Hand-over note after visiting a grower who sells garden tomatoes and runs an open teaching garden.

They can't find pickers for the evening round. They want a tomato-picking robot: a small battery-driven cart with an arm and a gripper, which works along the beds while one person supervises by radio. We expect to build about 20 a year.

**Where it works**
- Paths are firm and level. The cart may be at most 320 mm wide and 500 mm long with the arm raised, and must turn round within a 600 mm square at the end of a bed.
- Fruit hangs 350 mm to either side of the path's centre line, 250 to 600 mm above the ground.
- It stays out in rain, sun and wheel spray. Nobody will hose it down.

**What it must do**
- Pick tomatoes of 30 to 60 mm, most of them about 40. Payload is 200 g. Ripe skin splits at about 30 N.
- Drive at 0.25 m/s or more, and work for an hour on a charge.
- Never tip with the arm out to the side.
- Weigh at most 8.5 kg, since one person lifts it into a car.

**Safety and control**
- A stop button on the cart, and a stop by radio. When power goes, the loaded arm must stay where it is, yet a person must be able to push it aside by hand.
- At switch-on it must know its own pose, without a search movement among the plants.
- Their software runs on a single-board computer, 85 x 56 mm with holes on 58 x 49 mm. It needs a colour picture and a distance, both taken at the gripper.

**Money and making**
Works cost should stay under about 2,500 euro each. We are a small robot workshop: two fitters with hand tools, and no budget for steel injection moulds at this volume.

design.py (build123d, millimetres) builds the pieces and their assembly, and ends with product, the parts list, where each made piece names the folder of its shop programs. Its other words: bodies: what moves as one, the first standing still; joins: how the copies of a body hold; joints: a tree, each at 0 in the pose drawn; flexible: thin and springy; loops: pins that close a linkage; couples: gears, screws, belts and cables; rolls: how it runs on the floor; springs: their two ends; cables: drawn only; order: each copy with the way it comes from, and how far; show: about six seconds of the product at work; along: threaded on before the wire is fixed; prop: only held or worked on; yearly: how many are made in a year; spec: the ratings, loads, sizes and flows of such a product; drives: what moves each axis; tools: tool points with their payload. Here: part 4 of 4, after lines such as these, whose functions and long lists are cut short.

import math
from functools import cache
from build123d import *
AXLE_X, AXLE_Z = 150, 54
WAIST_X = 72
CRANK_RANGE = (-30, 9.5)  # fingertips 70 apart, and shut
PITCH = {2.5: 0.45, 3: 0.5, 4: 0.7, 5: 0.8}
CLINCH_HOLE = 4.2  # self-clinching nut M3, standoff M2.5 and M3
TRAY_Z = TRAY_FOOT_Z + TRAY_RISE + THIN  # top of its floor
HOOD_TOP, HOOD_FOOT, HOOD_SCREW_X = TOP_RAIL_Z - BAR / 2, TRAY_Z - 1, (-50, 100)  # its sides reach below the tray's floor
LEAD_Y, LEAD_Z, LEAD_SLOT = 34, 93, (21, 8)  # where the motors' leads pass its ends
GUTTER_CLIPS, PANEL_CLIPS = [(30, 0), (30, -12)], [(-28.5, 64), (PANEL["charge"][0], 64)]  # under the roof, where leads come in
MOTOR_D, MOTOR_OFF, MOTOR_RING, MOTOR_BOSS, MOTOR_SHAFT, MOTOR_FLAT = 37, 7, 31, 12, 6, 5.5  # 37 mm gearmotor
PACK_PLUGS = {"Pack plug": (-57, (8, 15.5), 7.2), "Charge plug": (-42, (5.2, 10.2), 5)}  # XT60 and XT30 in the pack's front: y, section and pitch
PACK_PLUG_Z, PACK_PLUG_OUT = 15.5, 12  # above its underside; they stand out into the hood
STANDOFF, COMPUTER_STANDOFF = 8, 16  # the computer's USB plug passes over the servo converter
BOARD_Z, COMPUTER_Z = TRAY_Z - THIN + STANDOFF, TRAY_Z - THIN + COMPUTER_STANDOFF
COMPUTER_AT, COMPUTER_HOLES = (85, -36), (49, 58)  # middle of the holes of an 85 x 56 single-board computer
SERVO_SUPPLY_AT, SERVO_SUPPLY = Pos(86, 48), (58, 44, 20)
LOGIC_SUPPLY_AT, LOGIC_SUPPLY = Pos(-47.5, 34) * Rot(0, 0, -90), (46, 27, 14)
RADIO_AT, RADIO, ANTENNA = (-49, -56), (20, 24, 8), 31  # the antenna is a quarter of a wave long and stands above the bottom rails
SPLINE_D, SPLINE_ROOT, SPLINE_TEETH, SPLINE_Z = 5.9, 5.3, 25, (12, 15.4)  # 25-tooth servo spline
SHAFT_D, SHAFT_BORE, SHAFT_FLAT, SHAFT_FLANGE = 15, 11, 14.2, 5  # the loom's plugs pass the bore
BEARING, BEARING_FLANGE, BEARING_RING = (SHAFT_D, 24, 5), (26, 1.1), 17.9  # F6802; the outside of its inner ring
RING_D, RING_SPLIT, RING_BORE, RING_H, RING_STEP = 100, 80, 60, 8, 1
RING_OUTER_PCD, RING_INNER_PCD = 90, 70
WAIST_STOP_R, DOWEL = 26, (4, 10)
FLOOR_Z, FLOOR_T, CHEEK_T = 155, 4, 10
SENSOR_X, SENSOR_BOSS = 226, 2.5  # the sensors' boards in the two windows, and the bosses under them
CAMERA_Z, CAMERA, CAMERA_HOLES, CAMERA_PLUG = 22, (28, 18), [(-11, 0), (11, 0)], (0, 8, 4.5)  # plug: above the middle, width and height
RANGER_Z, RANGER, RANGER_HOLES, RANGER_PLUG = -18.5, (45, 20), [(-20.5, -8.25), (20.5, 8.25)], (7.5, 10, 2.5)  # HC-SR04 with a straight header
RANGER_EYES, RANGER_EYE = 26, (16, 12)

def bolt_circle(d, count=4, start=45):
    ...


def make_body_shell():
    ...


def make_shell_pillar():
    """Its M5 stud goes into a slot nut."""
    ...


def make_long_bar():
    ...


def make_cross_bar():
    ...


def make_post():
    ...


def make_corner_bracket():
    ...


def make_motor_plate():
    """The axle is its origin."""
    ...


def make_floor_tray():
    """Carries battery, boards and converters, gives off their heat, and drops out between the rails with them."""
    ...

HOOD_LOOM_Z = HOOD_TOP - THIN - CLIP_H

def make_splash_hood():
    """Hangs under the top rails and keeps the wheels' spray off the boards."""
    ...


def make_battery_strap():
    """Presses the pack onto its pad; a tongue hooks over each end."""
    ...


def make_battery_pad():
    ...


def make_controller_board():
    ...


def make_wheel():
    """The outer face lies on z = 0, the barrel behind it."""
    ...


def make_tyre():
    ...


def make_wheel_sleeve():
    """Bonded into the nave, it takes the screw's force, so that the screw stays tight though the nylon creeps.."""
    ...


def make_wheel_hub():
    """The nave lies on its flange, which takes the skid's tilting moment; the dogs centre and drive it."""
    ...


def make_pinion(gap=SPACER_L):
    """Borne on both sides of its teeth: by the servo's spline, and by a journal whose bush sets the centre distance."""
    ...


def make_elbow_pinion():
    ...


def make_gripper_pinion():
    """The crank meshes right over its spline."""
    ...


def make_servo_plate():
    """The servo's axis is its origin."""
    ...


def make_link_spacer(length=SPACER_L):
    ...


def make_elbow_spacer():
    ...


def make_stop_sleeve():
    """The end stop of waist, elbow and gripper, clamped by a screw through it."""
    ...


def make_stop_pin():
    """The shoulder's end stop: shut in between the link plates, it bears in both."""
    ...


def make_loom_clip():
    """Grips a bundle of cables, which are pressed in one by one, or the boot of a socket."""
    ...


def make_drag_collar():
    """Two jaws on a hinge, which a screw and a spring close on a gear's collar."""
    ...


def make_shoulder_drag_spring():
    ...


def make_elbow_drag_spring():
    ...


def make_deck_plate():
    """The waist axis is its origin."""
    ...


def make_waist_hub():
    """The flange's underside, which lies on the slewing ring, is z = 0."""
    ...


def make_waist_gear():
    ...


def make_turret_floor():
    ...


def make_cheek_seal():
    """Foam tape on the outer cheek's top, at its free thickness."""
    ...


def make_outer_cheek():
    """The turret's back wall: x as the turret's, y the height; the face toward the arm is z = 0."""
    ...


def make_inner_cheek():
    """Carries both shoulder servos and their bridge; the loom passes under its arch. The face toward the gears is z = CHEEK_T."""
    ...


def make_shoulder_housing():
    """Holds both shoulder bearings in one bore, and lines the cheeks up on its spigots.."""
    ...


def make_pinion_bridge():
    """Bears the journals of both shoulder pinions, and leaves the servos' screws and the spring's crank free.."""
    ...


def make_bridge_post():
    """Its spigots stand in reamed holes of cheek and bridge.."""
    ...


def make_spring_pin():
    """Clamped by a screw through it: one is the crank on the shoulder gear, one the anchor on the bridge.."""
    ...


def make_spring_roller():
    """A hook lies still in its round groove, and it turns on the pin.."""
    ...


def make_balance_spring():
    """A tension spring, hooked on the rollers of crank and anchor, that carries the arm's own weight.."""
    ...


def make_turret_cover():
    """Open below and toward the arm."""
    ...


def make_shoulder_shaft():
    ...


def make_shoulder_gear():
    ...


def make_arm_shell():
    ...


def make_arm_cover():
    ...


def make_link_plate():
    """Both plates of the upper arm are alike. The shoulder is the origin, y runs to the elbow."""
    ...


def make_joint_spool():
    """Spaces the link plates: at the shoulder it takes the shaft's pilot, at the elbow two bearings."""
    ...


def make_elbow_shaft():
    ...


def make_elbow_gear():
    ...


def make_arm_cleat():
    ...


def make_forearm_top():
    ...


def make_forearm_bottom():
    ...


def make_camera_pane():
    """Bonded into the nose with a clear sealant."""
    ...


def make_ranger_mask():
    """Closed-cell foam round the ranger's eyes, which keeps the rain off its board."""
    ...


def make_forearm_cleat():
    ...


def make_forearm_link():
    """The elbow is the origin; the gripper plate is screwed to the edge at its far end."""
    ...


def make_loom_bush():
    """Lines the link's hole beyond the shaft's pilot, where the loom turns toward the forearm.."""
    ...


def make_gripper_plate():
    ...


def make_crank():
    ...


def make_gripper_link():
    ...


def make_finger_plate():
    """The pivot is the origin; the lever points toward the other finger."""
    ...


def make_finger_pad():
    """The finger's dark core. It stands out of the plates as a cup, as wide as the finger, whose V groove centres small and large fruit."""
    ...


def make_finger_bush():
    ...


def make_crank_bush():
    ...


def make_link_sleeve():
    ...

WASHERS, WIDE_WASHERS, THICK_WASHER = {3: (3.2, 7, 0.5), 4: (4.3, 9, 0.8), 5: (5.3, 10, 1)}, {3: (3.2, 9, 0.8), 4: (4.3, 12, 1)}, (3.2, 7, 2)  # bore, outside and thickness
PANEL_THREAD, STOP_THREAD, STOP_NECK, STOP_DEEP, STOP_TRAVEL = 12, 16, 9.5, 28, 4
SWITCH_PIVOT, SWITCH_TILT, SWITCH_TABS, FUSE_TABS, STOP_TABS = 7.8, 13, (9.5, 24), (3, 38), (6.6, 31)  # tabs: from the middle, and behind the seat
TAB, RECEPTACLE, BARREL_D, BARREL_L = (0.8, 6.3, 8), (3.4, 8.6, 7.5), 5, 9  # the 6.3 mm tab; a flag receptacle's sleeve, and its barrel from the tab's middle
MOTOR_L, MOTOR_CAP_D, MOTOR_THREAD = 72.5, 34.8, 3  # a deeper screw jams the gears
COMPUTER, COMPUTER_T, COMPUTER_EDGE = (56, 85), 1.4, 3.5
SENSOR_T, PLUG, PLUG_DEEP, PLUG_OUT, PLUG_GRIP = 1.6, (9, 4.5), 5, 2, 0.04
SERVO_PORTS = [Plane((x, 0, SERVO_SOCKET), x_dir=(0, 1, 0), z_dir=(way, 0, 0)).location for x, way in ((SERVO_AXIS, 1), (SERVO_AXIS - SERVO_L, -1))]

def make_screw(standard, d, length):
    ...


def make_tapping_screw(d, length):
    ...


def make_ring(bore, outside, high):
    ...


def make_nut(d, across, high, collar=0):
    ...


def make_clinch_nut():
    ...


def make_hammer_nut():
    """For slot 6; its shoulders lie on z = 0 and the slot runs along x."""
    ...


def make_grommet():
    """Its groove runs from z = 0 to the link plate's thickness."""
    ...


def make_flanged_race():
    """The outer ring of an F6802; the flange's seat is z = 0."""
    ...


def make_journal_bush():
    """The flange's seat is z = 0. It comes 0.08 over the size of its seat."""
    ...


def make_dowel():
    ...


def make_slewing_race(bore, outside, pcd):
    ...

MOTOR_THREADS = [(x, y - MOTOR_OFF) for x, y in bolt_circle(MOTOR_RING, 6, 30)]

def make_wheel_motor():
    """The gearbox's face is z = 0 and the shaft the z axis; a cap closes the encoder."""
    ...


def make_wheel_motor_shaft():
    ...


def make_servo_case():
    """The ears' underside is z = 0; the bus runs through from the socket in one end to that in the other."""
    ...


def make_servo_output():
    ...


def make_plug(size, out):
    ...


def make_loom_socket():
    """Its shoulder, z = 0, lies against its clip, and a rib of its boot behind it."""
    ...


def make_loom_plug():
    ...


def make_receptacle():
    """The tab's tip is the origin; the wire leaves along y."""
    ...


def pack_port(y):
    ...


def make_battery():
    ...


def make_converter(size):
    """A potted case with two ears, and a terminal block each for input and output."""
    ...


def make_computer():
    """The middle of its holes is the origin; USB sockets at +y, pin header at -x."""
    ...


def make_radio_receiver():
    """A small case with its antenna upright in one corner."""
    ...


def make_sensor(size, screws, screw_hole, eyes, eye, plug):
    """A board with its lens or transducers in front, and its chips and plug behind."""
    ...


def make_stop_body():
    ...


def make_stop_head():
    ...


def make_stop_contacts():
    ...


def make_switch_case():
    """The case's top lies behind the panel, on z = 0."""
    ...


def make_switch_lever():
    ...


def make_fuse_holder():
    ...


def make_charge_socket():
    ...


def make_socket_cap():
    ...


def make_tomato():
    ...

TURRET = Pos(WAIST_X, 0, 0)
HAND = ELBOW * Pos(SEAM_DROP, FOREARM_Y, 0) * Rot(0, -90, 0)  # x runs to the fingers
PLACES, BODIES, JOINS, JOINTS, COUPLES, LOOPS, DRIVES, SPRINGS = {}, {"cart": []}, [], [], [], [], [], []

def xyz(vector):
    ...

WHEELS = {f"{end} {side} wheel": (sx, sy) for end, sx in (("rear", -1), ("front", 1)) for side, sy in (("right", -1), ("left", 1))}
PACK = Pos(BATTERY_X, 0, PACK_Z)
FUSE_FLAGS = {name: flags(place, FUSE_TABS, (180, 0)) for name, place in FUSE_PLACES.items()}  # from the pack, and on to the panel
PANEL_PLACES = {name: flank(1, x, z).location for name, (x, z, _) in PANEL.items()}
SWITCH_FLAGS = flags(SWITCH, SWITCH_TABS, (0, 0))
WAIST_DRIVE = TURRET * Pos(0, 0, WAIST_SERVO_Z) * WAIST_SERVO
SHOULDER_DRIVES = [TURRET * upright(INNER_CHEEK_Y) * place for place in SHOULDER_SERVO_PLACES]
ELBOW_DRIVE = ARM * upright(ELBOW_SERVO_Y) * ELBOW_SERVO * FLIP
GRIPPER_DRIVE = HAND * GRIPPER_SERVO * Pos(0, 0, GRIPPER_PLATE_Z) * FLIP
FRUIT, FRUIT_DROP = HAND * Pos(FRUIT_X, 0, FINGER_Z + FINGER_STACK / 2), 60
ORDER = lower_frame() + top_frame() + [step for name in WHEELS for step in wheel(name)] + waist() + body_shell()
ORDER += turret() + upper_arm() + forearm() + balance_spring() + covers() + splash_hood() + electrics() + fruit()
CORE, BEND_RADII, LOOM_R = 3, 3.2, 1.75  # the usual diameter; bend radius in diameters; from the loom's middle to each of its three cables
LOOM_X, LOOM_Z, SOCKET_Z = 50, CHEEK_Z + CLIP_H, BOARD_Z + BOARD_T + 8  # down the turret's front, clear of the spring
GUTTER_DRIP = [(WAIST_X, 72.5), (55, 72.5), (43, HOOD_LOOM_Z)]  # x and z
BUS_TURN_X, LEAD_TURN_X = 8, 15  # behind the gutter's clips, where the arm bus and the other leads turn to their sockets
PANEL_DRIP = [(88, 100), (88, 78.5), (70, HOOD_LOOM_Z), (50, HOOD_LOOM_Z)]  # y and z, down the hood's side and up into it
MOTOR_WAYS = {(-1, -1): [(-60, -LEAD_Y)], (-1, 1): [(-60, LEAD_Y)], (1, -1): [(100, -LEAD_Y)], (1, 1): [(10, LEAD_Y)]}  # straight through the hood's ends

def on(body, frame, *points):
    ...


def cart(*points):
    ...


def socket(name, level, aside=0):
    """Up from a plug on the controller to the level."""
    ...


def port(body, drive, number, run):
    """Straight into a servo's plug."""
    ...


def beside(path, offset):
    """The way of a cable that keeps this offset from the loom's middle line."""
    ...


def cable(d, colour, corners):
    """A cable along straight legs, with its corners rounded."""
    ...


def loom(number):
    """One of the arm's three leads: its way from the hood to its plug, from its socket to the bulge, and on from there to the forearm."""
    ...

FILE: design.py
def arm_cables():
    (bus_in, bus, bus_on), (camera_in, camera, camera_on), (ranger_in, ranger, ranger_on) = (loom(number) for number in range(3))
    plug = lambda z: on("forearm", HAND, (SENSOR_X - 26, 0, z), (SENSOR_X - 6, 0, z))
    usb = (COMPUTER_AT[0] + 1, COMPUTER_AT[1] + COMPUTER[1] - COMPUTER_HOLES[1] / 2 - COMPUTER_EDGE + 1.5)
    lane = lambda side: cart(*[(x, GUTTER_CLIPS[1][1] + side * 1.6, z) for x, z in [(LEAD_TURN_X, HOOD_LOOM_Z), *GUTTER_DRIP[:0:-1]]])
    shoulder = cart(*[(WAIST_X - 2.5, -5, z) for z in (GUTTER_DRIP[0][1], HOOD_TOP)]) + on("turret", TURRET, (-5.5, 0, FLOOR_Z), (-5.5, 0, LOOM_Z - 4))
    return [
        cable(CORE, "black", socket("arm bus", 58) + cart((BUS_TURN_X, 8, 58)) + bus_in),
        cable(CORE, "black", bus + on("upper arm", ELBOW_DRIVE * SERVO_PORTS[1], (0, 0, PLUG_OUT + 9.95), (0, 0, PLUG_OUT))),
        cable(CORE, "black", port("upper arm", ELBOW_DRIVE, 0, 13.65)[::-1] + bus_on[2:] + on("forearm", HAND, (86, 8, 26)) + port("forearm", GRIPPER_DRIVE, 1, 8)),
        cable(CORE, "grey", cart((*usb, COMPUTER_Z + 13), (usb[0], usb[1] + 42, COMPUTER_Z + 13), (usb[0], usb[1] + 42, 79), (LEAD_TURN_X, 28, 76)) + camera_in),
        cable(CORE, "grey", camera + camera_on + on("forearm", HAND, (90, 3, CAMERA_Z), (103, -8, CAMERA_Z), (160, -8, CAMERA_Z), (185, 0, CAMERA_Z)) + plug(CAMERA_Z)[1:]),
        cable(CORE, "blue", socket("ranger", 52) + cart((LEAD_TURN_X, -2, 52)) + ranger_in),
        cable(CORE, "blue", ranger + ranger_on + on("forearm", HAND, (90, 3, 28), (103, -8, 30), (SENSOR_X - 26, -8, 30)) + plug(RANGER_Z + RANGER_PLUG[0])),
        cable(CORE, "black", socket("shoulder bus", 60) + cart((LEAD_TURN_X, -10, 60)) + lane(1) + shoulder + port("turret", SHOULDER_DRIVES[0], 1, 20)),
        cable(2.5, "black", port("turret", SHOULDER_DRIVES[0], 0, 12)[::-1] + on("turret", SHOULDER_DRIVES[1] * SERVO_PORTS[1], (-54, 0, PLUG_OUT + 8)) + port("turret", SHOULDER_DRIVES[1], 1, 8)),
        cable(CORE, "black", socket("waist bus", 62) + cart((LEAD_TURN_X, -16, 62)) + lane(-1) + cart((WAIST_X, GUTTER_CLIPS[1][1] - 1.6, GUTTER_DRIP[0][1])) + port("cart", WAIST_DRIVE, 0, 5)),
    ]


def cart_cables():
    terminal = lambda place, size, side, level: on("cart", place, *[(side * size[0] / 4, 0, z) for z in (level, TRAY_Z + size[2] + 6)])
    header = lambda y, level: cart(*[(COMPUTER_AT[0] - COMPUTER_HOLES[0] / 2, COMPUTER_AT[1] + y, z) for z in (level, COMPUTER_Z + COMPUTER_T + 8.5)])
    pack = lambda name, side, run: on("cart", PACK * pack_port(PACK_PLUGS[name][0]), *[(0, side * PACK_PLUGS[name][2] / 2, PACK_PLUG_OUT + z) for z in (0, run)])
    barrel = lambda place, run: on("cart", place, *[(0, BARREL_L + y, BARREL_D / 2) for y in (run, 0)])
    stop = lambda side, run: on("cart", PANEL_PLACES["stop"], *[(side * STOP_TABS[0], 0, -STOP_TABS[1] - z) for z in (run, 3)])
    jack = lambda side, run: on("cart", PANEL_PLACES["charge"], *[(0, 2 * side, -18.5 - z) for z in (run, 0)])
    panel = lambda clip, aside, out: beside(cart(*[(PANEL_CLIPS[clip][0], y, z) for y, z in PANEL_DRIP]), Vector(aside, out, 0))[:0:-1]
    fuse, charge_fuse = FUSE_FLAGS.values()
    cables = [
        cable(CORE, "red", pack("Pack plug", 1, 21.5) + barrel(fuse[0], 20)),
        cable(CORE, "red", barrel(fuse[1], 30)[::-1] + panel(0, -1.5, 0.85) + barrel(SWITCH_FLAGS[1], 13)),
        cable(CORE, "red", socket("battery", 66, -3.6) + panel(0, 1.5, 0.85) + barrel(SWITCH_FLAGS[0], 10)),
        cable(CORE, "black", socket("battery", 72, 3.6) + cart((-16, -48, 72), (-39, -57, 72)) + pack("Pack plug", -1, 29.5)[::-1]),
        cable(CORE, "orange", pack("Charge plug", -1, 13.5) + barrel(charge_fuse[0], 23)),
        cable(CORE, "orange", barrel(charge_fuse[1], 10)[::-1] + cart((-30, 20, 78), (10, 34, 78)) + panel(1, 0, 1.6) + jack(1, 13)),
        cable(CORE, "grey", pack("Charge plug", 1, 10) + cart((-58.5, -42, 82), (-58.5, 2, 82), (10, 28, 82)) + panel(1, 0, -1.6) + jack(-1, 16)),
        cable(2, "yellow", socket("stop", 84, -1.25) + cart((-29.5, 46, 88)) + panel(0, -1, -1.7)[1:2] + cart((-29.5, 85, 82.5), (-29.5, 85, 98)) + stop(-1, 12.5)),
        cable(2, "yellow", socket("stop", 88, 1.25) + panel(0, 1, -1.7)[:2] + cart((-27.5, 85, 82.5), (-27.5, 85, 98)) + stop(1, 12.5)),
        cable(4, "red", socket("servo feed", 66) + terminal(SERVO_SUPPLY_AT, SERVO_SUPPLY, -1, 66)),
        cable(4, "red", socket("servo rail", 72) + terminal(SERVO_SUPPLY_AT, SERVO_SUPPLY, 1, 72)),
        cable(CORE, "red", socket("logic feed", 58) + terminal(LOGIC_SUPPLY_AT, LOGIC_SUPPLY, -1, 58)),
        cable(CORE, "red", terminal(LOGIC_SUPPLY_AT, LOGIC_SUPPLY, 1, 62)[::-1] + cart((10, -40, 68)) + header(-22, 68)),
        cable(CORE, "blue", socket("computer", 62) + header(-8, 62)),
        cable(2, "blue", socket("radio", 50) + cart(*[(RADIO_AT[0], RADIO_AT[1] + 6, z) for z in (50, TRAY_Z + RADIO[2])])),
    ]
    for name, (sx, sy) in WHEELS.items():
        lead = cart(*[(sx * AXLE_X, sy * LEAD_Y, z) for z in (AXLE_Z + MOTOR_OFF + MOTOR_CAP_D / 2, LEAD_Z)], *[(x, y, LEAD_Z) for x, y in MOTOR_WAYS[sx, sy]])
        cables.append(cable(4, "black", lead + socket(name.removesuffix(" wheel"), LEAD_Z)[::-1]))
    return cables


def copies(name, piece):
    return [place * piece for place in PLACES[name]]


if __name__ == "__main__":
    assembly = Compound(children=[
        *copies("Long bar", make_long_bar()),  # Long bar
        *copies("Cross bar", make_cross_bar()),  # Cross bar
        *copies("Corner bracket", make_corner_bracket()),  # Corner bracket
        *copies("Post", make_post()),  # Post
        *copies("Motor plate", make_motor_plate()),  # Motor plate
        *copies("Wheel hub", make_wheel_hub()),  # Wheel hub
        *copies("Wheel", make_wheel()),  # Wheel
        *copies("Tyre", make_tyre()),  # Tyre
        *copies("Wheel sleeve", make_wheel_sleeve()),  # Wheel sleeve
        *copies("Deck plate", make_deck_plate()),  # Deck plate
        *copies("Link spacer", make_link_spacer()),  # Link spacer
        *copies("Waist hub", make_waist_hub()),  # Waist hub
        *copies("Stop sleeve", make_stop_sleeve()),  # Stop sleeve
        *copies("Waist gear", make_waist_gear()),  # Waist gear
        *copies("Pinion", make_pinion()),  # Pinion
        *copies("Servo plate", make_servo_plate()),  # Servo plate
        *copies("Splash hood", make_splash_hood()),  # Splash hood
        *copies("Body shell", make_body_shell()),  # Body shell
        *copies("Shell pillar", make_shell_pillar()),  # Shell pillar
        *copies("Turret floor", make_turret_floor()),  # Turret floor
        *copies("Loom clip", make_loom_clip()),  # Loom clip
        *copies("Outer cheek", make_outer_cheek()),  # Outer cheek
        *copies("Inner cheek", make_inner_cheek()),  # Inner cheek
        *copies("Shoulder housing", make_shoulder_housing()),  # Shoulder housing
        *copies("Bridge post", make_bridge_post()),  # Bridge post
        *copies("Pinion bridge", make_pinion_bridge()),  # Pinion bridge
        *copies("Spring pin", make_spring_pin()),  # Spring pin
        *copies("Spring roller", make_spring_roller()),  # Spring roller
        *copies("Balance spring", make_balance_spring()),  # Balance spring
        *copies("Shoulder gear", make_shoulder_gear()),  # Shoulder gear
        *copies("Shoulder shaft", make_shoulder_shaft()),  # Shoulder shaft
        *copies("Link plate", make_link_plate()),  # Link plate
        *copies("Stop pin", make_stop_pin()),  # Stop pin
        *copies("Joint spool", make_joint_spool()),  # Joint spool
        *copies("Arm cleat", make_arm_cleat()),  # Arm cleat
        *copies("Drag collar", make_drag_collar()),  # Drag collar
        *copies("Shoulder drag spring", make_shoulder_drag_spring()),  # Shoulder drag spring
        *copies("Elbow drag spring", make_elbow_drag_spring()),  # Elbow drag spring
        *copies("Elbow spacer", make_elbow_spacer()),  # Elbow spacer
        *copies("Elbow pinion", make_elbow_pinion()),  # Elbow pinion
        *copies("Elbow gear", make_elbow_gear()),  # Elbow gear
        *copies("Elbow shaft", make_elbow_shaft()),  # Elbow shaft
        *copies("Arm shell", make_arm_shell()),  # Arm shell
        *copies("Gripper plate", make_gripper_plate()),  # Gripper plate
        *copies("Forearm cleat", make_forearm_cleat()),  # Forearm cleat
        *copies("Forearm link", make_forearm_link()),  # Forearm link
        *copies("Loom bush", make_loom_bush()),  # Loom bush
        *copies("Finger plate", make_finger_plate()),  # Finger plate
        *copies("Finger pad", make_finger_pad()),  # Finger pad
        *copies("Link sleeve", make_link_sleeve()),  # Link sleeve
        *copies("Gripper link", make_gripper_link()),  # Gripper link
        *copies("Crank", make_crank()),  # Crank
        *copies("Gripper pinion", make_gripper_pinion()),  # Gripper pinion
        *copies("Crank bush", make_crank_bush()),  # Crank bush
        *copies("Finger bush", make_finger_bush()),  # Finger bush
        *copies("Forearm top", make_forearm_top()),  # Forearm top
        *copies("Forearm bottom", make_forearm_bottom()),  # Forearm bottom
        *copies("Camera pane", make_camera_pane()),  # Camera pane
        *copies("Ranger mask", make_ranger_mask()),  # Ranger mask
        *copies("Arm cover", make_arm_cover()),  # Arm cover
        *copies("Turret cover", make_turret_cover()),  # Turret cover
        *copies("Floor tray", make_floor_tray()),  # Floor tray
        *copies("Battery pad", make_battery_pad()),  # Battery pad
        *copies("Battery strap", make_battery_strap()),  # Battery strap
        *copies("Controller board", make_controller_board()),  # Controller board
        *copies("Wheel motor", make_wheel_motor()),  # Wheel motor
        *copies("Wheel motor shaft", make_wheel_motor_shaft()),  # Wheel motor shaft
        *copies("Slewing ring outer", make_slewing_race(RING_SPLIT + 0.2, RING_D, RING_OUTER_PCD)),  # Slewing ring outer
        *copies("Slewing ring inner", make_slewing_race(RING_BORE, RING_SPLIT, RING_INNER_PCD)),  # Slewing ring inner
        *copies("Joint servo", make_servo_case()),  # Joint servo
        *copies("Joint servo output", make_servo_output()),  # Joint servo output
        *copies("Brushless servo", make_servo_case()),  # Brushless servo
        *copies("Brushless servo output", make_servo_output()),  # Brushless servo output
        *copies("Servo plug", make_plug(PLUG, PLUG_OUT)),  # Servo plug
        *copies("Pack plug", make_plug(PACK_PLUGS["Pack plug"][1], PACK_PLUG_OUT)),  # Pack plug
        *copies("Charge plug", make_plug(PACK_PLUGS["Charge plug"][1], PACK_PLUG_OUT)),  # Charge plug
        *copies("Loom socket", make_loom_socket()),  # Loom socket
        *copies("Loom plug", make_loom_plug()),  # Loom plug
        *copies("Receptacle", make_receptacle()),  # Receptacle
        *copies("Stop button", make_stop_body()),  # Stop button
        *copies("Stop button head", make_stop_head()),  # Stop button head
        *copies("Main switch", make_switch_case()),  # Main switch
        *copies("Main switch lever", make_switch_lever()),  # Main switch lever
        *copies("Stop button nut", make_ring(STOP_THREAD, 20, 4)),  # Stop button nut
        *copies("Stop button contacts", make_stop_contacts()),  # Stop button contacts
        *copies("Fuse holder", make_fuse_holder()),  # Fuse holder
        *copies("Charge fuse holder", make_fuse_holder()),  # Charge fuse holder
        *copies("Charge socket", make_charge_socket()),  # Charge socket
        *copies("Charge socket cap", make_socket_cap()),  # Charge socket cap
        *copies("Journal bush", make_journal_bush()),  # Journal bush
        *copies("Dowel", make_dowel()),  # Dowel
        *copies("Grommet", make_grommet()),  # Grommet
        *copies("Bearing F6802 outer", make_flanged_race()),  # Bearing F6802 outer
        *copies("Bearing F6802 inner", make_ring(SHAFT_D, BEARING_RING, BEARING[2])),  # Bearing F6802 inner
        *copies("Cheek seal", make_cheek_seal()),  # Cheek seal
        *copies("Gripper servo", make_servo_case()),  # Gripper servo
        *copies("Gripper servo output", make_servo_output()),  # Gripper servo output
        *copies("Camera", make_sensor(CAMERA, CAMERA_HOLES, 2.4, [0], (12, 9.5), CAMERA_PLUG)),  # Camera
        *copies("Ranger", make_sensor(RANGER, RANGER_HOLES, 2, [-RANGER_EYES / 2, RANGER_EYES / 2], RANGER_EYE, RANGER_PLUG)),  # Ranger
        *copies("Battery", make_battery()),  # Battery
        *copies("Computer", make_computer()),  # Computer
        *copies("Radio receiver", make_radio_receiver()),  # Radio receiver
        *copies("Servo converter", make_converter(SERVO_SUPPLY)),  # Servo converter
        *copies("Logic converter", make_converter(LOGIC_SUPPLY)),  # Logic converter
        *copies("Tomato", make_tomato()),  # Tomato
        *copies("Button screw M2.5x6", make_screw("ISO7380", 2.5, 6)),  # Button screw M2.5x6
        *copies("Button screw M3x10", make_screw("ISO7380", 3, 10)),  # Button screw M3x10
        *copies("Button screw M3x12", make_screw("ISO7380", 3, 12)),  # Button screw M3x12
        *copies("Button screw M3x16", make_screw("ISO7380", 3, 16)),  # Button screw M3x16
        *copies("Button screw M3x18", make_screw("ISO7380", 3, 18)),  # Button screw M3x18
        *copies("Button screw M3x25", make_screw("ISO7380", 3, 25)),  # Button screw M3x25
        *copies("Button screw M3x30", make_screw("ISO7380", 3, 30)),  # Button screw M3x30
        *copies("Button screw M3x6", make_screw("ISO7380", 3, 6)),  # Button screw M3x6
        *copies("Button screw M3x8", make_screw("ISO7380", 3, 8)),  # Button screw M3x8
        *copies("Button screw M4x10", make_screw("ISO7380", 4, 10)),  # Button screw M4x10
        *copies("Button screw M4x12", make_screw("ISO7380", 4, 12)),  # Button screw M4x12
        *copies("Button screw M4x20", make_screw("ISO7380", 4, 20)),  # Button screw M4x20
        *copies("Button screw M5x10", make_screw("ISO7380", 5, 10)),  # Button screw M5x10
        *copies("Button screw M5x8", make_screw("ISO7380", 5, 8)),  # Button screw M5x8
        *copies("Cap screw M3x10", make_screw("ISO4762", 3, 10)),  # Cap screw M3x10
        *copies("Cap screw M3x35", make_screw("ISO4762", 3, 35)),  # Cap screw M3x35
        *copies("Cap screw M4x10", make_screw("ISO4762", 4, 10)),  # Cap screw M4x10
        *copies("Cap screw M4x12", make_screw("ISO4762", 4, 12)),  # Cap screw M4x12
        *copies("Clinch nut M3", make_clinch_nut()),  # Clinch nut M3
        *copies("Countersunk screw M3x10", make_screw("ISO10642", 3, 10)),  # Countersunk screw M3x10
        *copies("Countersunk screw M4x12", make_screw("ISO10642", 4, 12)),  # Countersunk screw M4x12
        *copies("Locknut M3", make_nut(3, 5.5, 2.4, 1.6)),  # Locknut M3
        *copies("Nut M3", make_nut(3, 5.5, 2.4)),  # Nut M3
        *copies("Panel nut", make_nut(PANEL_THREAD, 14, 2)),  # Panel nut
        *copies("Set screw M4x5", make_screw("ISO4026", 4, 5)),  # Set screw M4x5
        *copies("Slot nut", make_hammer_nut()),  # Slot nut
        *copies("Standoff M2.5", make_ring(2.5, CLINCH_HOLE, COMPUTER_STANDOFF)),  # Standoff M2.5
        *copies("Standoff M3", make_ring(3, CLINCH_HOLE, STANDOFF)),  # Standoff M3
        *copies("Tapping screw 1.6", make_tapping_screw(1.6, 6)),  # Tapping screw 1.6
        *copies("Tapping screw 2.2", make_tapping_screw(2.2, 6.5)),  # Tapping screw 2.2
        *copies("Tapping screw 2.9", make_tapping_screw(2.9, 9.5)),  # Tapping screw 2.9
        *copies("Thick washer M3", make_ring(*THICK_WASHER)),  # Thick washer M3
        *copies("Washer M3", make_ring(*WASHERS[3])),  # Washer M3
        *copies("Washer M4", make_ring(*WASHERS[4])),  # Washer M4
        *copies("Washer M5", make_ring(*WASHERS[5])),  # Washer M5
        *copies("Wide washer M3", make_ring(*WIDE_WASHERS[3])),  # Wide washer M3
        *copies("Wide washer M4", make_ring(*WIDE_WASHERS[4])),  # Wide washer M4
    ])


def bought(name, material, finish, grams, *threads):
    return {"bought": name, "material": material, "finish": finish, "grams": grams, **({"threads": list(threads)} if threads else {})}


def thread(male, d, pitch, z0, z1, at_=(0, 0)):
    return {"male": male, "d": d, "pitch": pitch, "from": xyz((*at_, z0)), "to": xyz((*at_, z1))}


WHITE, PLATE, BAR_ALLOY = "#f1f1f3 paint", "aluminium 6061-T6", "aluminium 6063-T6"
MADE = [  # material, finish and pieces
    ("ASA", "#f1f1f3 plastic", ["Body shell"]),
    ("PA12", WHITE, ["Turret cover", "Arm shell", "Arm cover", "Forearm top", "Forearm bottom"]),
    ("PA12", "#a4a49e paint", ["Wheel"]),
    ("PA12", "grey plastic", ["Arm cleat", "Forearm cleat", "Loom clip", "Loom bush", "Drag collar"]),
    ("PA12", "black plastic", ["Splash hood"]),
    ("acrylic", "clear", ["Camera pane"]),
    ("rubber NR", "black rubber", ["Tyre"]),
    ("silicone", "black rubber", ["Finger pad"]),
    ("foam", "black foam", ["Battery pad", "Ranger mask"]),
    (BAR_ALLOY, "black anodised aluminium", ["Long bar", "Cross bar", "Post", "Corner bracket"]),
    (PLATE, "black anodised aluminium", ["Motor plate"]),
    (PLATE, "aluminium", ["Shell pillar", "Deck plate", "Servo plate", "Link spacer", "Waist hub", "Turret floor", "Outer cheek", "Inner cheek", "Link plate", "Joint spool", "Gripper plate", "Finger plate"]),
    (PLATE, "aluminium", ["Shoulder housing", "Bridge post", "Pinion bridge", "Forearm link", "Elbow spacer"]),
    ("aluminium 5052-H32", "aluminium", ["Floor tray", "Battery strap"]),
    ("aluminium 7075-T6", "aluminium", ["Elbow shaft", "Crank"]),
    ("aluminium 7075-T6", "dark grey anodised aluminium", ["Elbow gear"]),
    ("steel C45", "blackened steel", ["Pinion", "Elbow pinion", "Gripper pinion", "Waist gear", "Shoulder gear", "Shoulder shaft", "Stop sleeve", "Spring pin"]),
    ("spring steel", "zinc steel", ["Balance spring", "Shoulder drag spring", "Elbow drag spring"]),
    ("phosphor bronze", "bronze", ["Spring roller"]),
    ("alloy steel 42CrMo4", "blackened steel", ["Stop pin"]),
    ("brass C360", "brass", ["Wheel hub", "Wheel sleeve", "Finger bush", "Crank bush", "Link sleeve"]),
    ("acetal (POM)", "black plastic", ["Gripper link"]),
    ("FR4", "green plastic", ["Controller board"]),
]
STANDARD = {"Button screw": "ISO7380", "Cap screw": "ISO4762", "Countersunk screw": "ISO10642", "Set screw": "ISO4026", "Nut": "ISO4032", "Locknut": "ISO10511", "Washer": "ISO7089", "Clinch nut": "CLINCH"}
GEARMOTOR = "gear motor 37 mm, 150:1, 12 V, 67 rpm, 1 N m, encoder under an end cap"
JOINT_SERVO = "bus servo, standard size, 7.4 V 2.5 A, 3.9 N m stall, steel gears, aluminium case, 360 degree absolute magnetic encoder"
BRUSHLESS_SERVO = "brushless bus servo, standard size, 7.4 V, 5.9 N m stall, set to 2.5 A and 3.9 N m, steel gears, aluminium case, 360 degree absolute magnetic encoder"
GRIPPER_SERVO_UNIT = "bus servo, standard size, 7.4 V 1.2 A, 1 N m stall, metal gears, magnetic encoder"
SLEWING_RING = "ball slewing ring bearing 100 x 60 x 9, aluminium rings, 4 x M4 in each"
FLANGED_BEARING = "flanged ball bearing F6802-2RS, 15 x 24 x 5"
STOP_BUTTON = "emergency stop switch for a 16 mm hole, red 30 mm mushroom head, low, twist release, 1 NC 5 A"
MAIN_SWITCH = "toggle switch M12 with a short bat, on-off, SPST, 25 A 12 V DC, sealed"
CHARGE_SOCKET = "sealed barrel socket 5.5 x 2.5 for a panel, M12, 24 V 5 A, with its rubber cap"
SPLINE_THREAD = thread(False, 3, PITCH[3], SPLINE_Z[1], SPLINE_Z[1] - 6)

product = {
    "name": "Tomato-picking mobile arm",
    "yearly": 20,
    "pieces": {
        **{name: {"folder": name.lower().replace(" ", "_"), "material": material, "finish": finish} for material, finish, names in MADE for name in names},
        **{name: {"bought": f"{STANDARD[kind]} {size}", "finish": "zinc steel"} for name in PLACES for kind, _, size in [name.rpartition(" ")] if kind in STANDARD},
        "Tapping screw 2.9": {"bought": "TAPPING 2.9x9.5"},
        "Tapping screw 2.2": {"bought": "TAPPING 2.2x6.5"},
        "Tapping screw 1.6": {"bought": "TAPPING 1.6x6"},
        "Dowel": {"bought": f"ISO2338 {DOWEL[0]}x{DOWEL[1]}"},
        "Standoff M3": {"bought": f"STANDOFF M3x{STANDOFF}"},
        "Standoff M2.5": {"bought": f"STANDOFF M2.5x{COMPUTER_STANDOFF}"},
        "Bearing F6802 outer": bought(FLANGED_BEARING, "steel", "steel", 5.4),
        "Bearing F6802 inner": bought(FLANGED_BEARING, "steel", "steel", 2.6),
        "Journal bush": bought("plastic plain bearing with a flange, bore 10, outside 12, 4 long, dry running", "pa6", "dark grey plastic", 0.4),
        "Cheek seal": bought("self-adhesive closed-cell EPDM foam tape 9 x 3", "foam", "black foam", 0.6),
        "Slewing ring outer": bought(SLEWING_RING, "aluminium", "aluminium", 72, *[thread(False, 4, PITCH[4], 0, RING_H, p) for p in bolt_circle(RING_OUTER_PCD)]),
        "Slewing ring inner": bought(SLEWING_RING, "aluminium", "aluminium", 58, *[thread(False, 4, PITCH[4], RING_H, 0, p) for p in bolt_circle(RING_INNER_PCD)]),
        "Wide washer M3": bought("large or penny washer ISO7093 M3, 9 x 0.8, zinc steel", "mild steel", "zinc steel", 0.35),
        "Wide washer M4": bought("large or penny washer ISO7093 M4, 12 x 1, zinc steel", "mild steel", "zinc steel", 0.77),
        "Thick washer M3": bought("thick washer M3, 7 x 2, zinc steel", "mild steel", "zinc steel", 0.48),
        "Slot nut": bought("hammer nut for profile 20, slot 6, M5, steel, with leaf spring", "mild steel", "zinc steel", 1, thread(False, 5, PITCH[5], 1.3, -3.1)),
        "Grommet": {**bought("rubber grommet for a 16 mm hole, 16 x 12, 2 mm panel", "rubber", "black rubber", 1.44), "flexible": True},
        "Wheel motor": bought(GEARMOTOR, "steel", "zinc steel", 198, *[thread(False, 3, PITCH[3], 0, -MOTOR_THREAD, p) for p in MOTOR_THREADS]),
        "Wheel motor shaft": bought(GEARMOTOR, "steel", "steel", 7),
        "Joint servo": bought(JOINT_SERVO, "aluminium", "black anodised aluminium", 76),
        "Joint servo output": bought(JOINT_SERVO, "steel", "steel", 2, SPLINE_THREAD),
        "Brushless servo": bought(BRUSHLESS_SERVO, "aluminium", "black anodised aluminium", 82),
        "Brushless servo output": bought(BRUSHLESS_SERVO, "steel", "steel", 2, SPLINE_THREAD),
        "Gripper servo": bought(GRIPPER_SERVO_UNIT, "pa6", "black plastic", 53),
        "Gripper servo output": bought(GRIPPER_SERVO_UNIT, "brass", "brass", 2, SPLINE_THREAD),
        "Servo plug": bought("servo bus plug, three ways at 2.5 mm, keyed, 5 A", "pa6", "white plastic", 0.4),
        "Loom socket": bought("sealed in-line socket 7.5 mm, four ways, 5 A, keyed, moulded on its lead", "pvc", "black plastic", 1.6),
        "Loom plug": bought("sealed in-line plug 7.5 mm, four ways, 5 A, keyed, moulded on its lead", "pvc", "black plastic", 1.4),
        "Pack plug": bought("XT60 plug with its cap, keyed, 30 A", "pa6", "yellow plastic", 4),
        "Charge plug": bought("XT30 plug with its cap, keyed, 15 A", "pa6", "yellow plastic", 1.5),
        "Receptacle": bought("flag receptacle 6.3 x 0.8, fully insulated, 24 A", "pa6", "blue plastic", 1),
        "Battery": bought("lithium battery pack in a hard plastic case, 3S 11.1 V 5 Ah, 30 A protection board, thermistor, XT60 socket and XT30 charge socket", "abs", "black plastic", 410),
        "Servo converter": bought("step-down converter 12 V to 7.4 V 12 A, potted", "aluminium", "aluminium", 90),
        "Logic converter": bought("step-down converter 12 V to 5 V 3 A, potted", "abs", "black plastic", 35),
        "Computer": bought("single-board computer 85 x 56 with heat sink, conformally coated, 5 V 1.5 A", "FR4", "green plastic", 50),
        "Radio receiver": bought("radio receiver 2.4 GHz, 24 x 20 x 8, 31 mm antenna, serial output that falls silent with the radio, 5 V 0.1 A, with its hand-held transmitter with a stop switch", "abs", "black plastic", 5),
        "Camera": bought("USB colour camera module 28 x 18, 5 V 0.2 A", "FR4", "black plastic", 5),
        "Ranger": bought("ultrasonic distance sensor HC-SR04, 45 x 20, straight header, 40 kHz, 5 V 15 mA", "FR4", "dark grey plastic", 9),
        "Stop button": bought(STOP_BUTTON, "pa6", "black plastic", 5, thread(True, STOP_THREAD, 1, -STOP_NECK, -0.5)),
        "Stop button head": bought(STOP_BUTTON, "pa6", "red plastic", 6),
        "Stop button nut": bought(STOP_BUTTON, "pa6", "grey plastic", 1.5, thread(False, STOP_THREAD, 1, 0, 4)),
        "Stop button contacts": bought(STOP_BUTTON, "pa6", "grey plastic", 5),
        "Main switch": bought(MAIN_SWITCH, "brass", "nickel", 21, thread(True, PANEL_THREAD, 1, 0.5, 12)),
        "Main switch lever": bought(MAIN_SWITCH, "brass", "chrome", 4),
        "Fuse holder": bought("sealed panel fuse holder M12 with screw cap and 20 A fuse 6.3 x 32", "pa6", "black plastic", 9, thread(True, PANEL_THREAD, 1, -14, 0)),
        "Charge fuse holder": bought("sealed panel fuse holder M12 with screw cap and 4 A fuse 6.3 x 32", "pa6", "black plastic", 9, thread(True, PANEL_THREAD, 1, -14, 0)),
        "Charge socket": bought(CHARGE_SOCKET, "pa6", "black plastic", 2.6, thread(True, PANEL_THREAD, 1, -14, 0)),
        "Charge socket cap": {**bought(CHARGE_SOCKET, "rubber", "black rubber", 0.7), "flexible": True},
        "Panel nut": bought("thin panel nut M12x1, hexagon 14, 2 thick, brass", "brass", "nickel", 1, thread(False, PANEL_THREAD, 1, 0, 2)),
        "Tomato": {**bought("tomato, 40 mm", "fruit", "#e0301a plastic", 33), "prop": True},
    },
    "bodies": BODIES,
    "joins": JOINS,
    "joints": JOINTS,
    "couples": COUPLES,
    "loops": LOOPS,
    "drives": DRIVES,
    "springs": SPRINGS,
    "tools": [{"on": "Gripper plate-1", "at": xyz(FRUIT.position), "payload_kg": 0.2}],
    "rolls": {"along": [1, 0, 0], "wheels": [[name, f"Tyre-{k + 1}"] for k, name in enumerate(WHEELS)]},  # it also steers, by running its two sides at different speeds
    # Rails
    #   pack 11.1 V, 19 A at most: battery (XT60) > 20 A fuse, 70 mm on and inside the hood > main switch > controller (XT60), and back; red and black 2.5 mm2 wires
    #   control 11.1 V, 0.3 A: pack rail > 0.5 A fuse > microcontroller and stop circuit
    #   drive 11.1 V, 17.5 A: behind the controller's 30 A relay, whose coil (0.1 A) runs through the stop button (yellow pair) and a transistor of the microcontroller.
    #     The rail is charged through 10 ohm before the relay closes, and measured after it opens. The relay also drops 0.2 s after the operator's radio falls silent or says stop
    #   servo 7.4 V, 12 A: drive rail > servo converter > controller (XT30 each way) > a fuse for each of the three buses, whose cores are 0.35 mm2
    #   logic 5 V, 3 A: pack rail > 2 A fuse > logic converter > computer's pin header; the microcontroller makes its own 5 V for encoders, ranger and radio receiver
    #   charge 12.6 V, 3 A: the capped panel socket's pin > 4 A fuse > the pack's XT30 and protection board (orange), and back to the socket's sleeve (grey)
    # Loads
    #   four wheel motors, 1.2 A rated: a 3.6 A bridge each, limited to 2.1 A; the same six-core cable, in the same pin order, brings each encoder to two inputs
    #   waist servo, 2.5 A: waist bus, 3 A fuse. Two shoulder servos, 5 A: shoulder bus, 5 A fuse, up the waist hub and looped from one to the other; the second follows the first one's current
    #   elbow servo, 2.5 A, and gripper servo, 1.2 A: arm bus, 4 A fuse, through waist hub, shoulder shaft, its coupling and elbow shaft. Driver and encoder are in each servo
    #   without power the drag collars are to hold the loaded arm in every pose: 2.5 N m against the 1.8 that the balance spring leaves at the shoulder. At the elbow this is not met yet: 1.35 N m against 1.14 is too little to spare, and about 1.6 is needed
    #   camera: grey USB lead in the arm's loom, to the computer. Ranger: blue lead in the loom, to the controller. Computer: blue serial lead to the controller, shifted between 3.3 and 5 V both ways. Radio receiver: thin blue lead to the controller
    "cables": cart_cables() + arm_cables(),
    "order": ORDER,
    "show": [
        {"move": {"roll": 200, "waist": 45, "shoulder": 20, "elbow": 10}, "seconds": 1.4},
        {"move": {"shoulder": 50, "elbow": -20}, "seconds": 0.8},
        {"move": {"grip": CRANK_RANGE[0] / 2}, "seconds": 0.3},
        {"move": {"grip": 0}, "seconds": 0.3},
        {"move": {"shoulder": 5, "elbow": 45}, "seconds": 1},
        {"move": {"waist": -60, "shoulder": 55, "elbow": 20}, "seconds": 1.8},
        {"move": {"grip": CRANK_RANGE[0]}, "seconds": 0.5},
        {"move": {"fruit": FRUIT_DROP}, "seconds": 0.3},
    ],
    "spec": {"grams": 6700, "volts": 11.1},
}
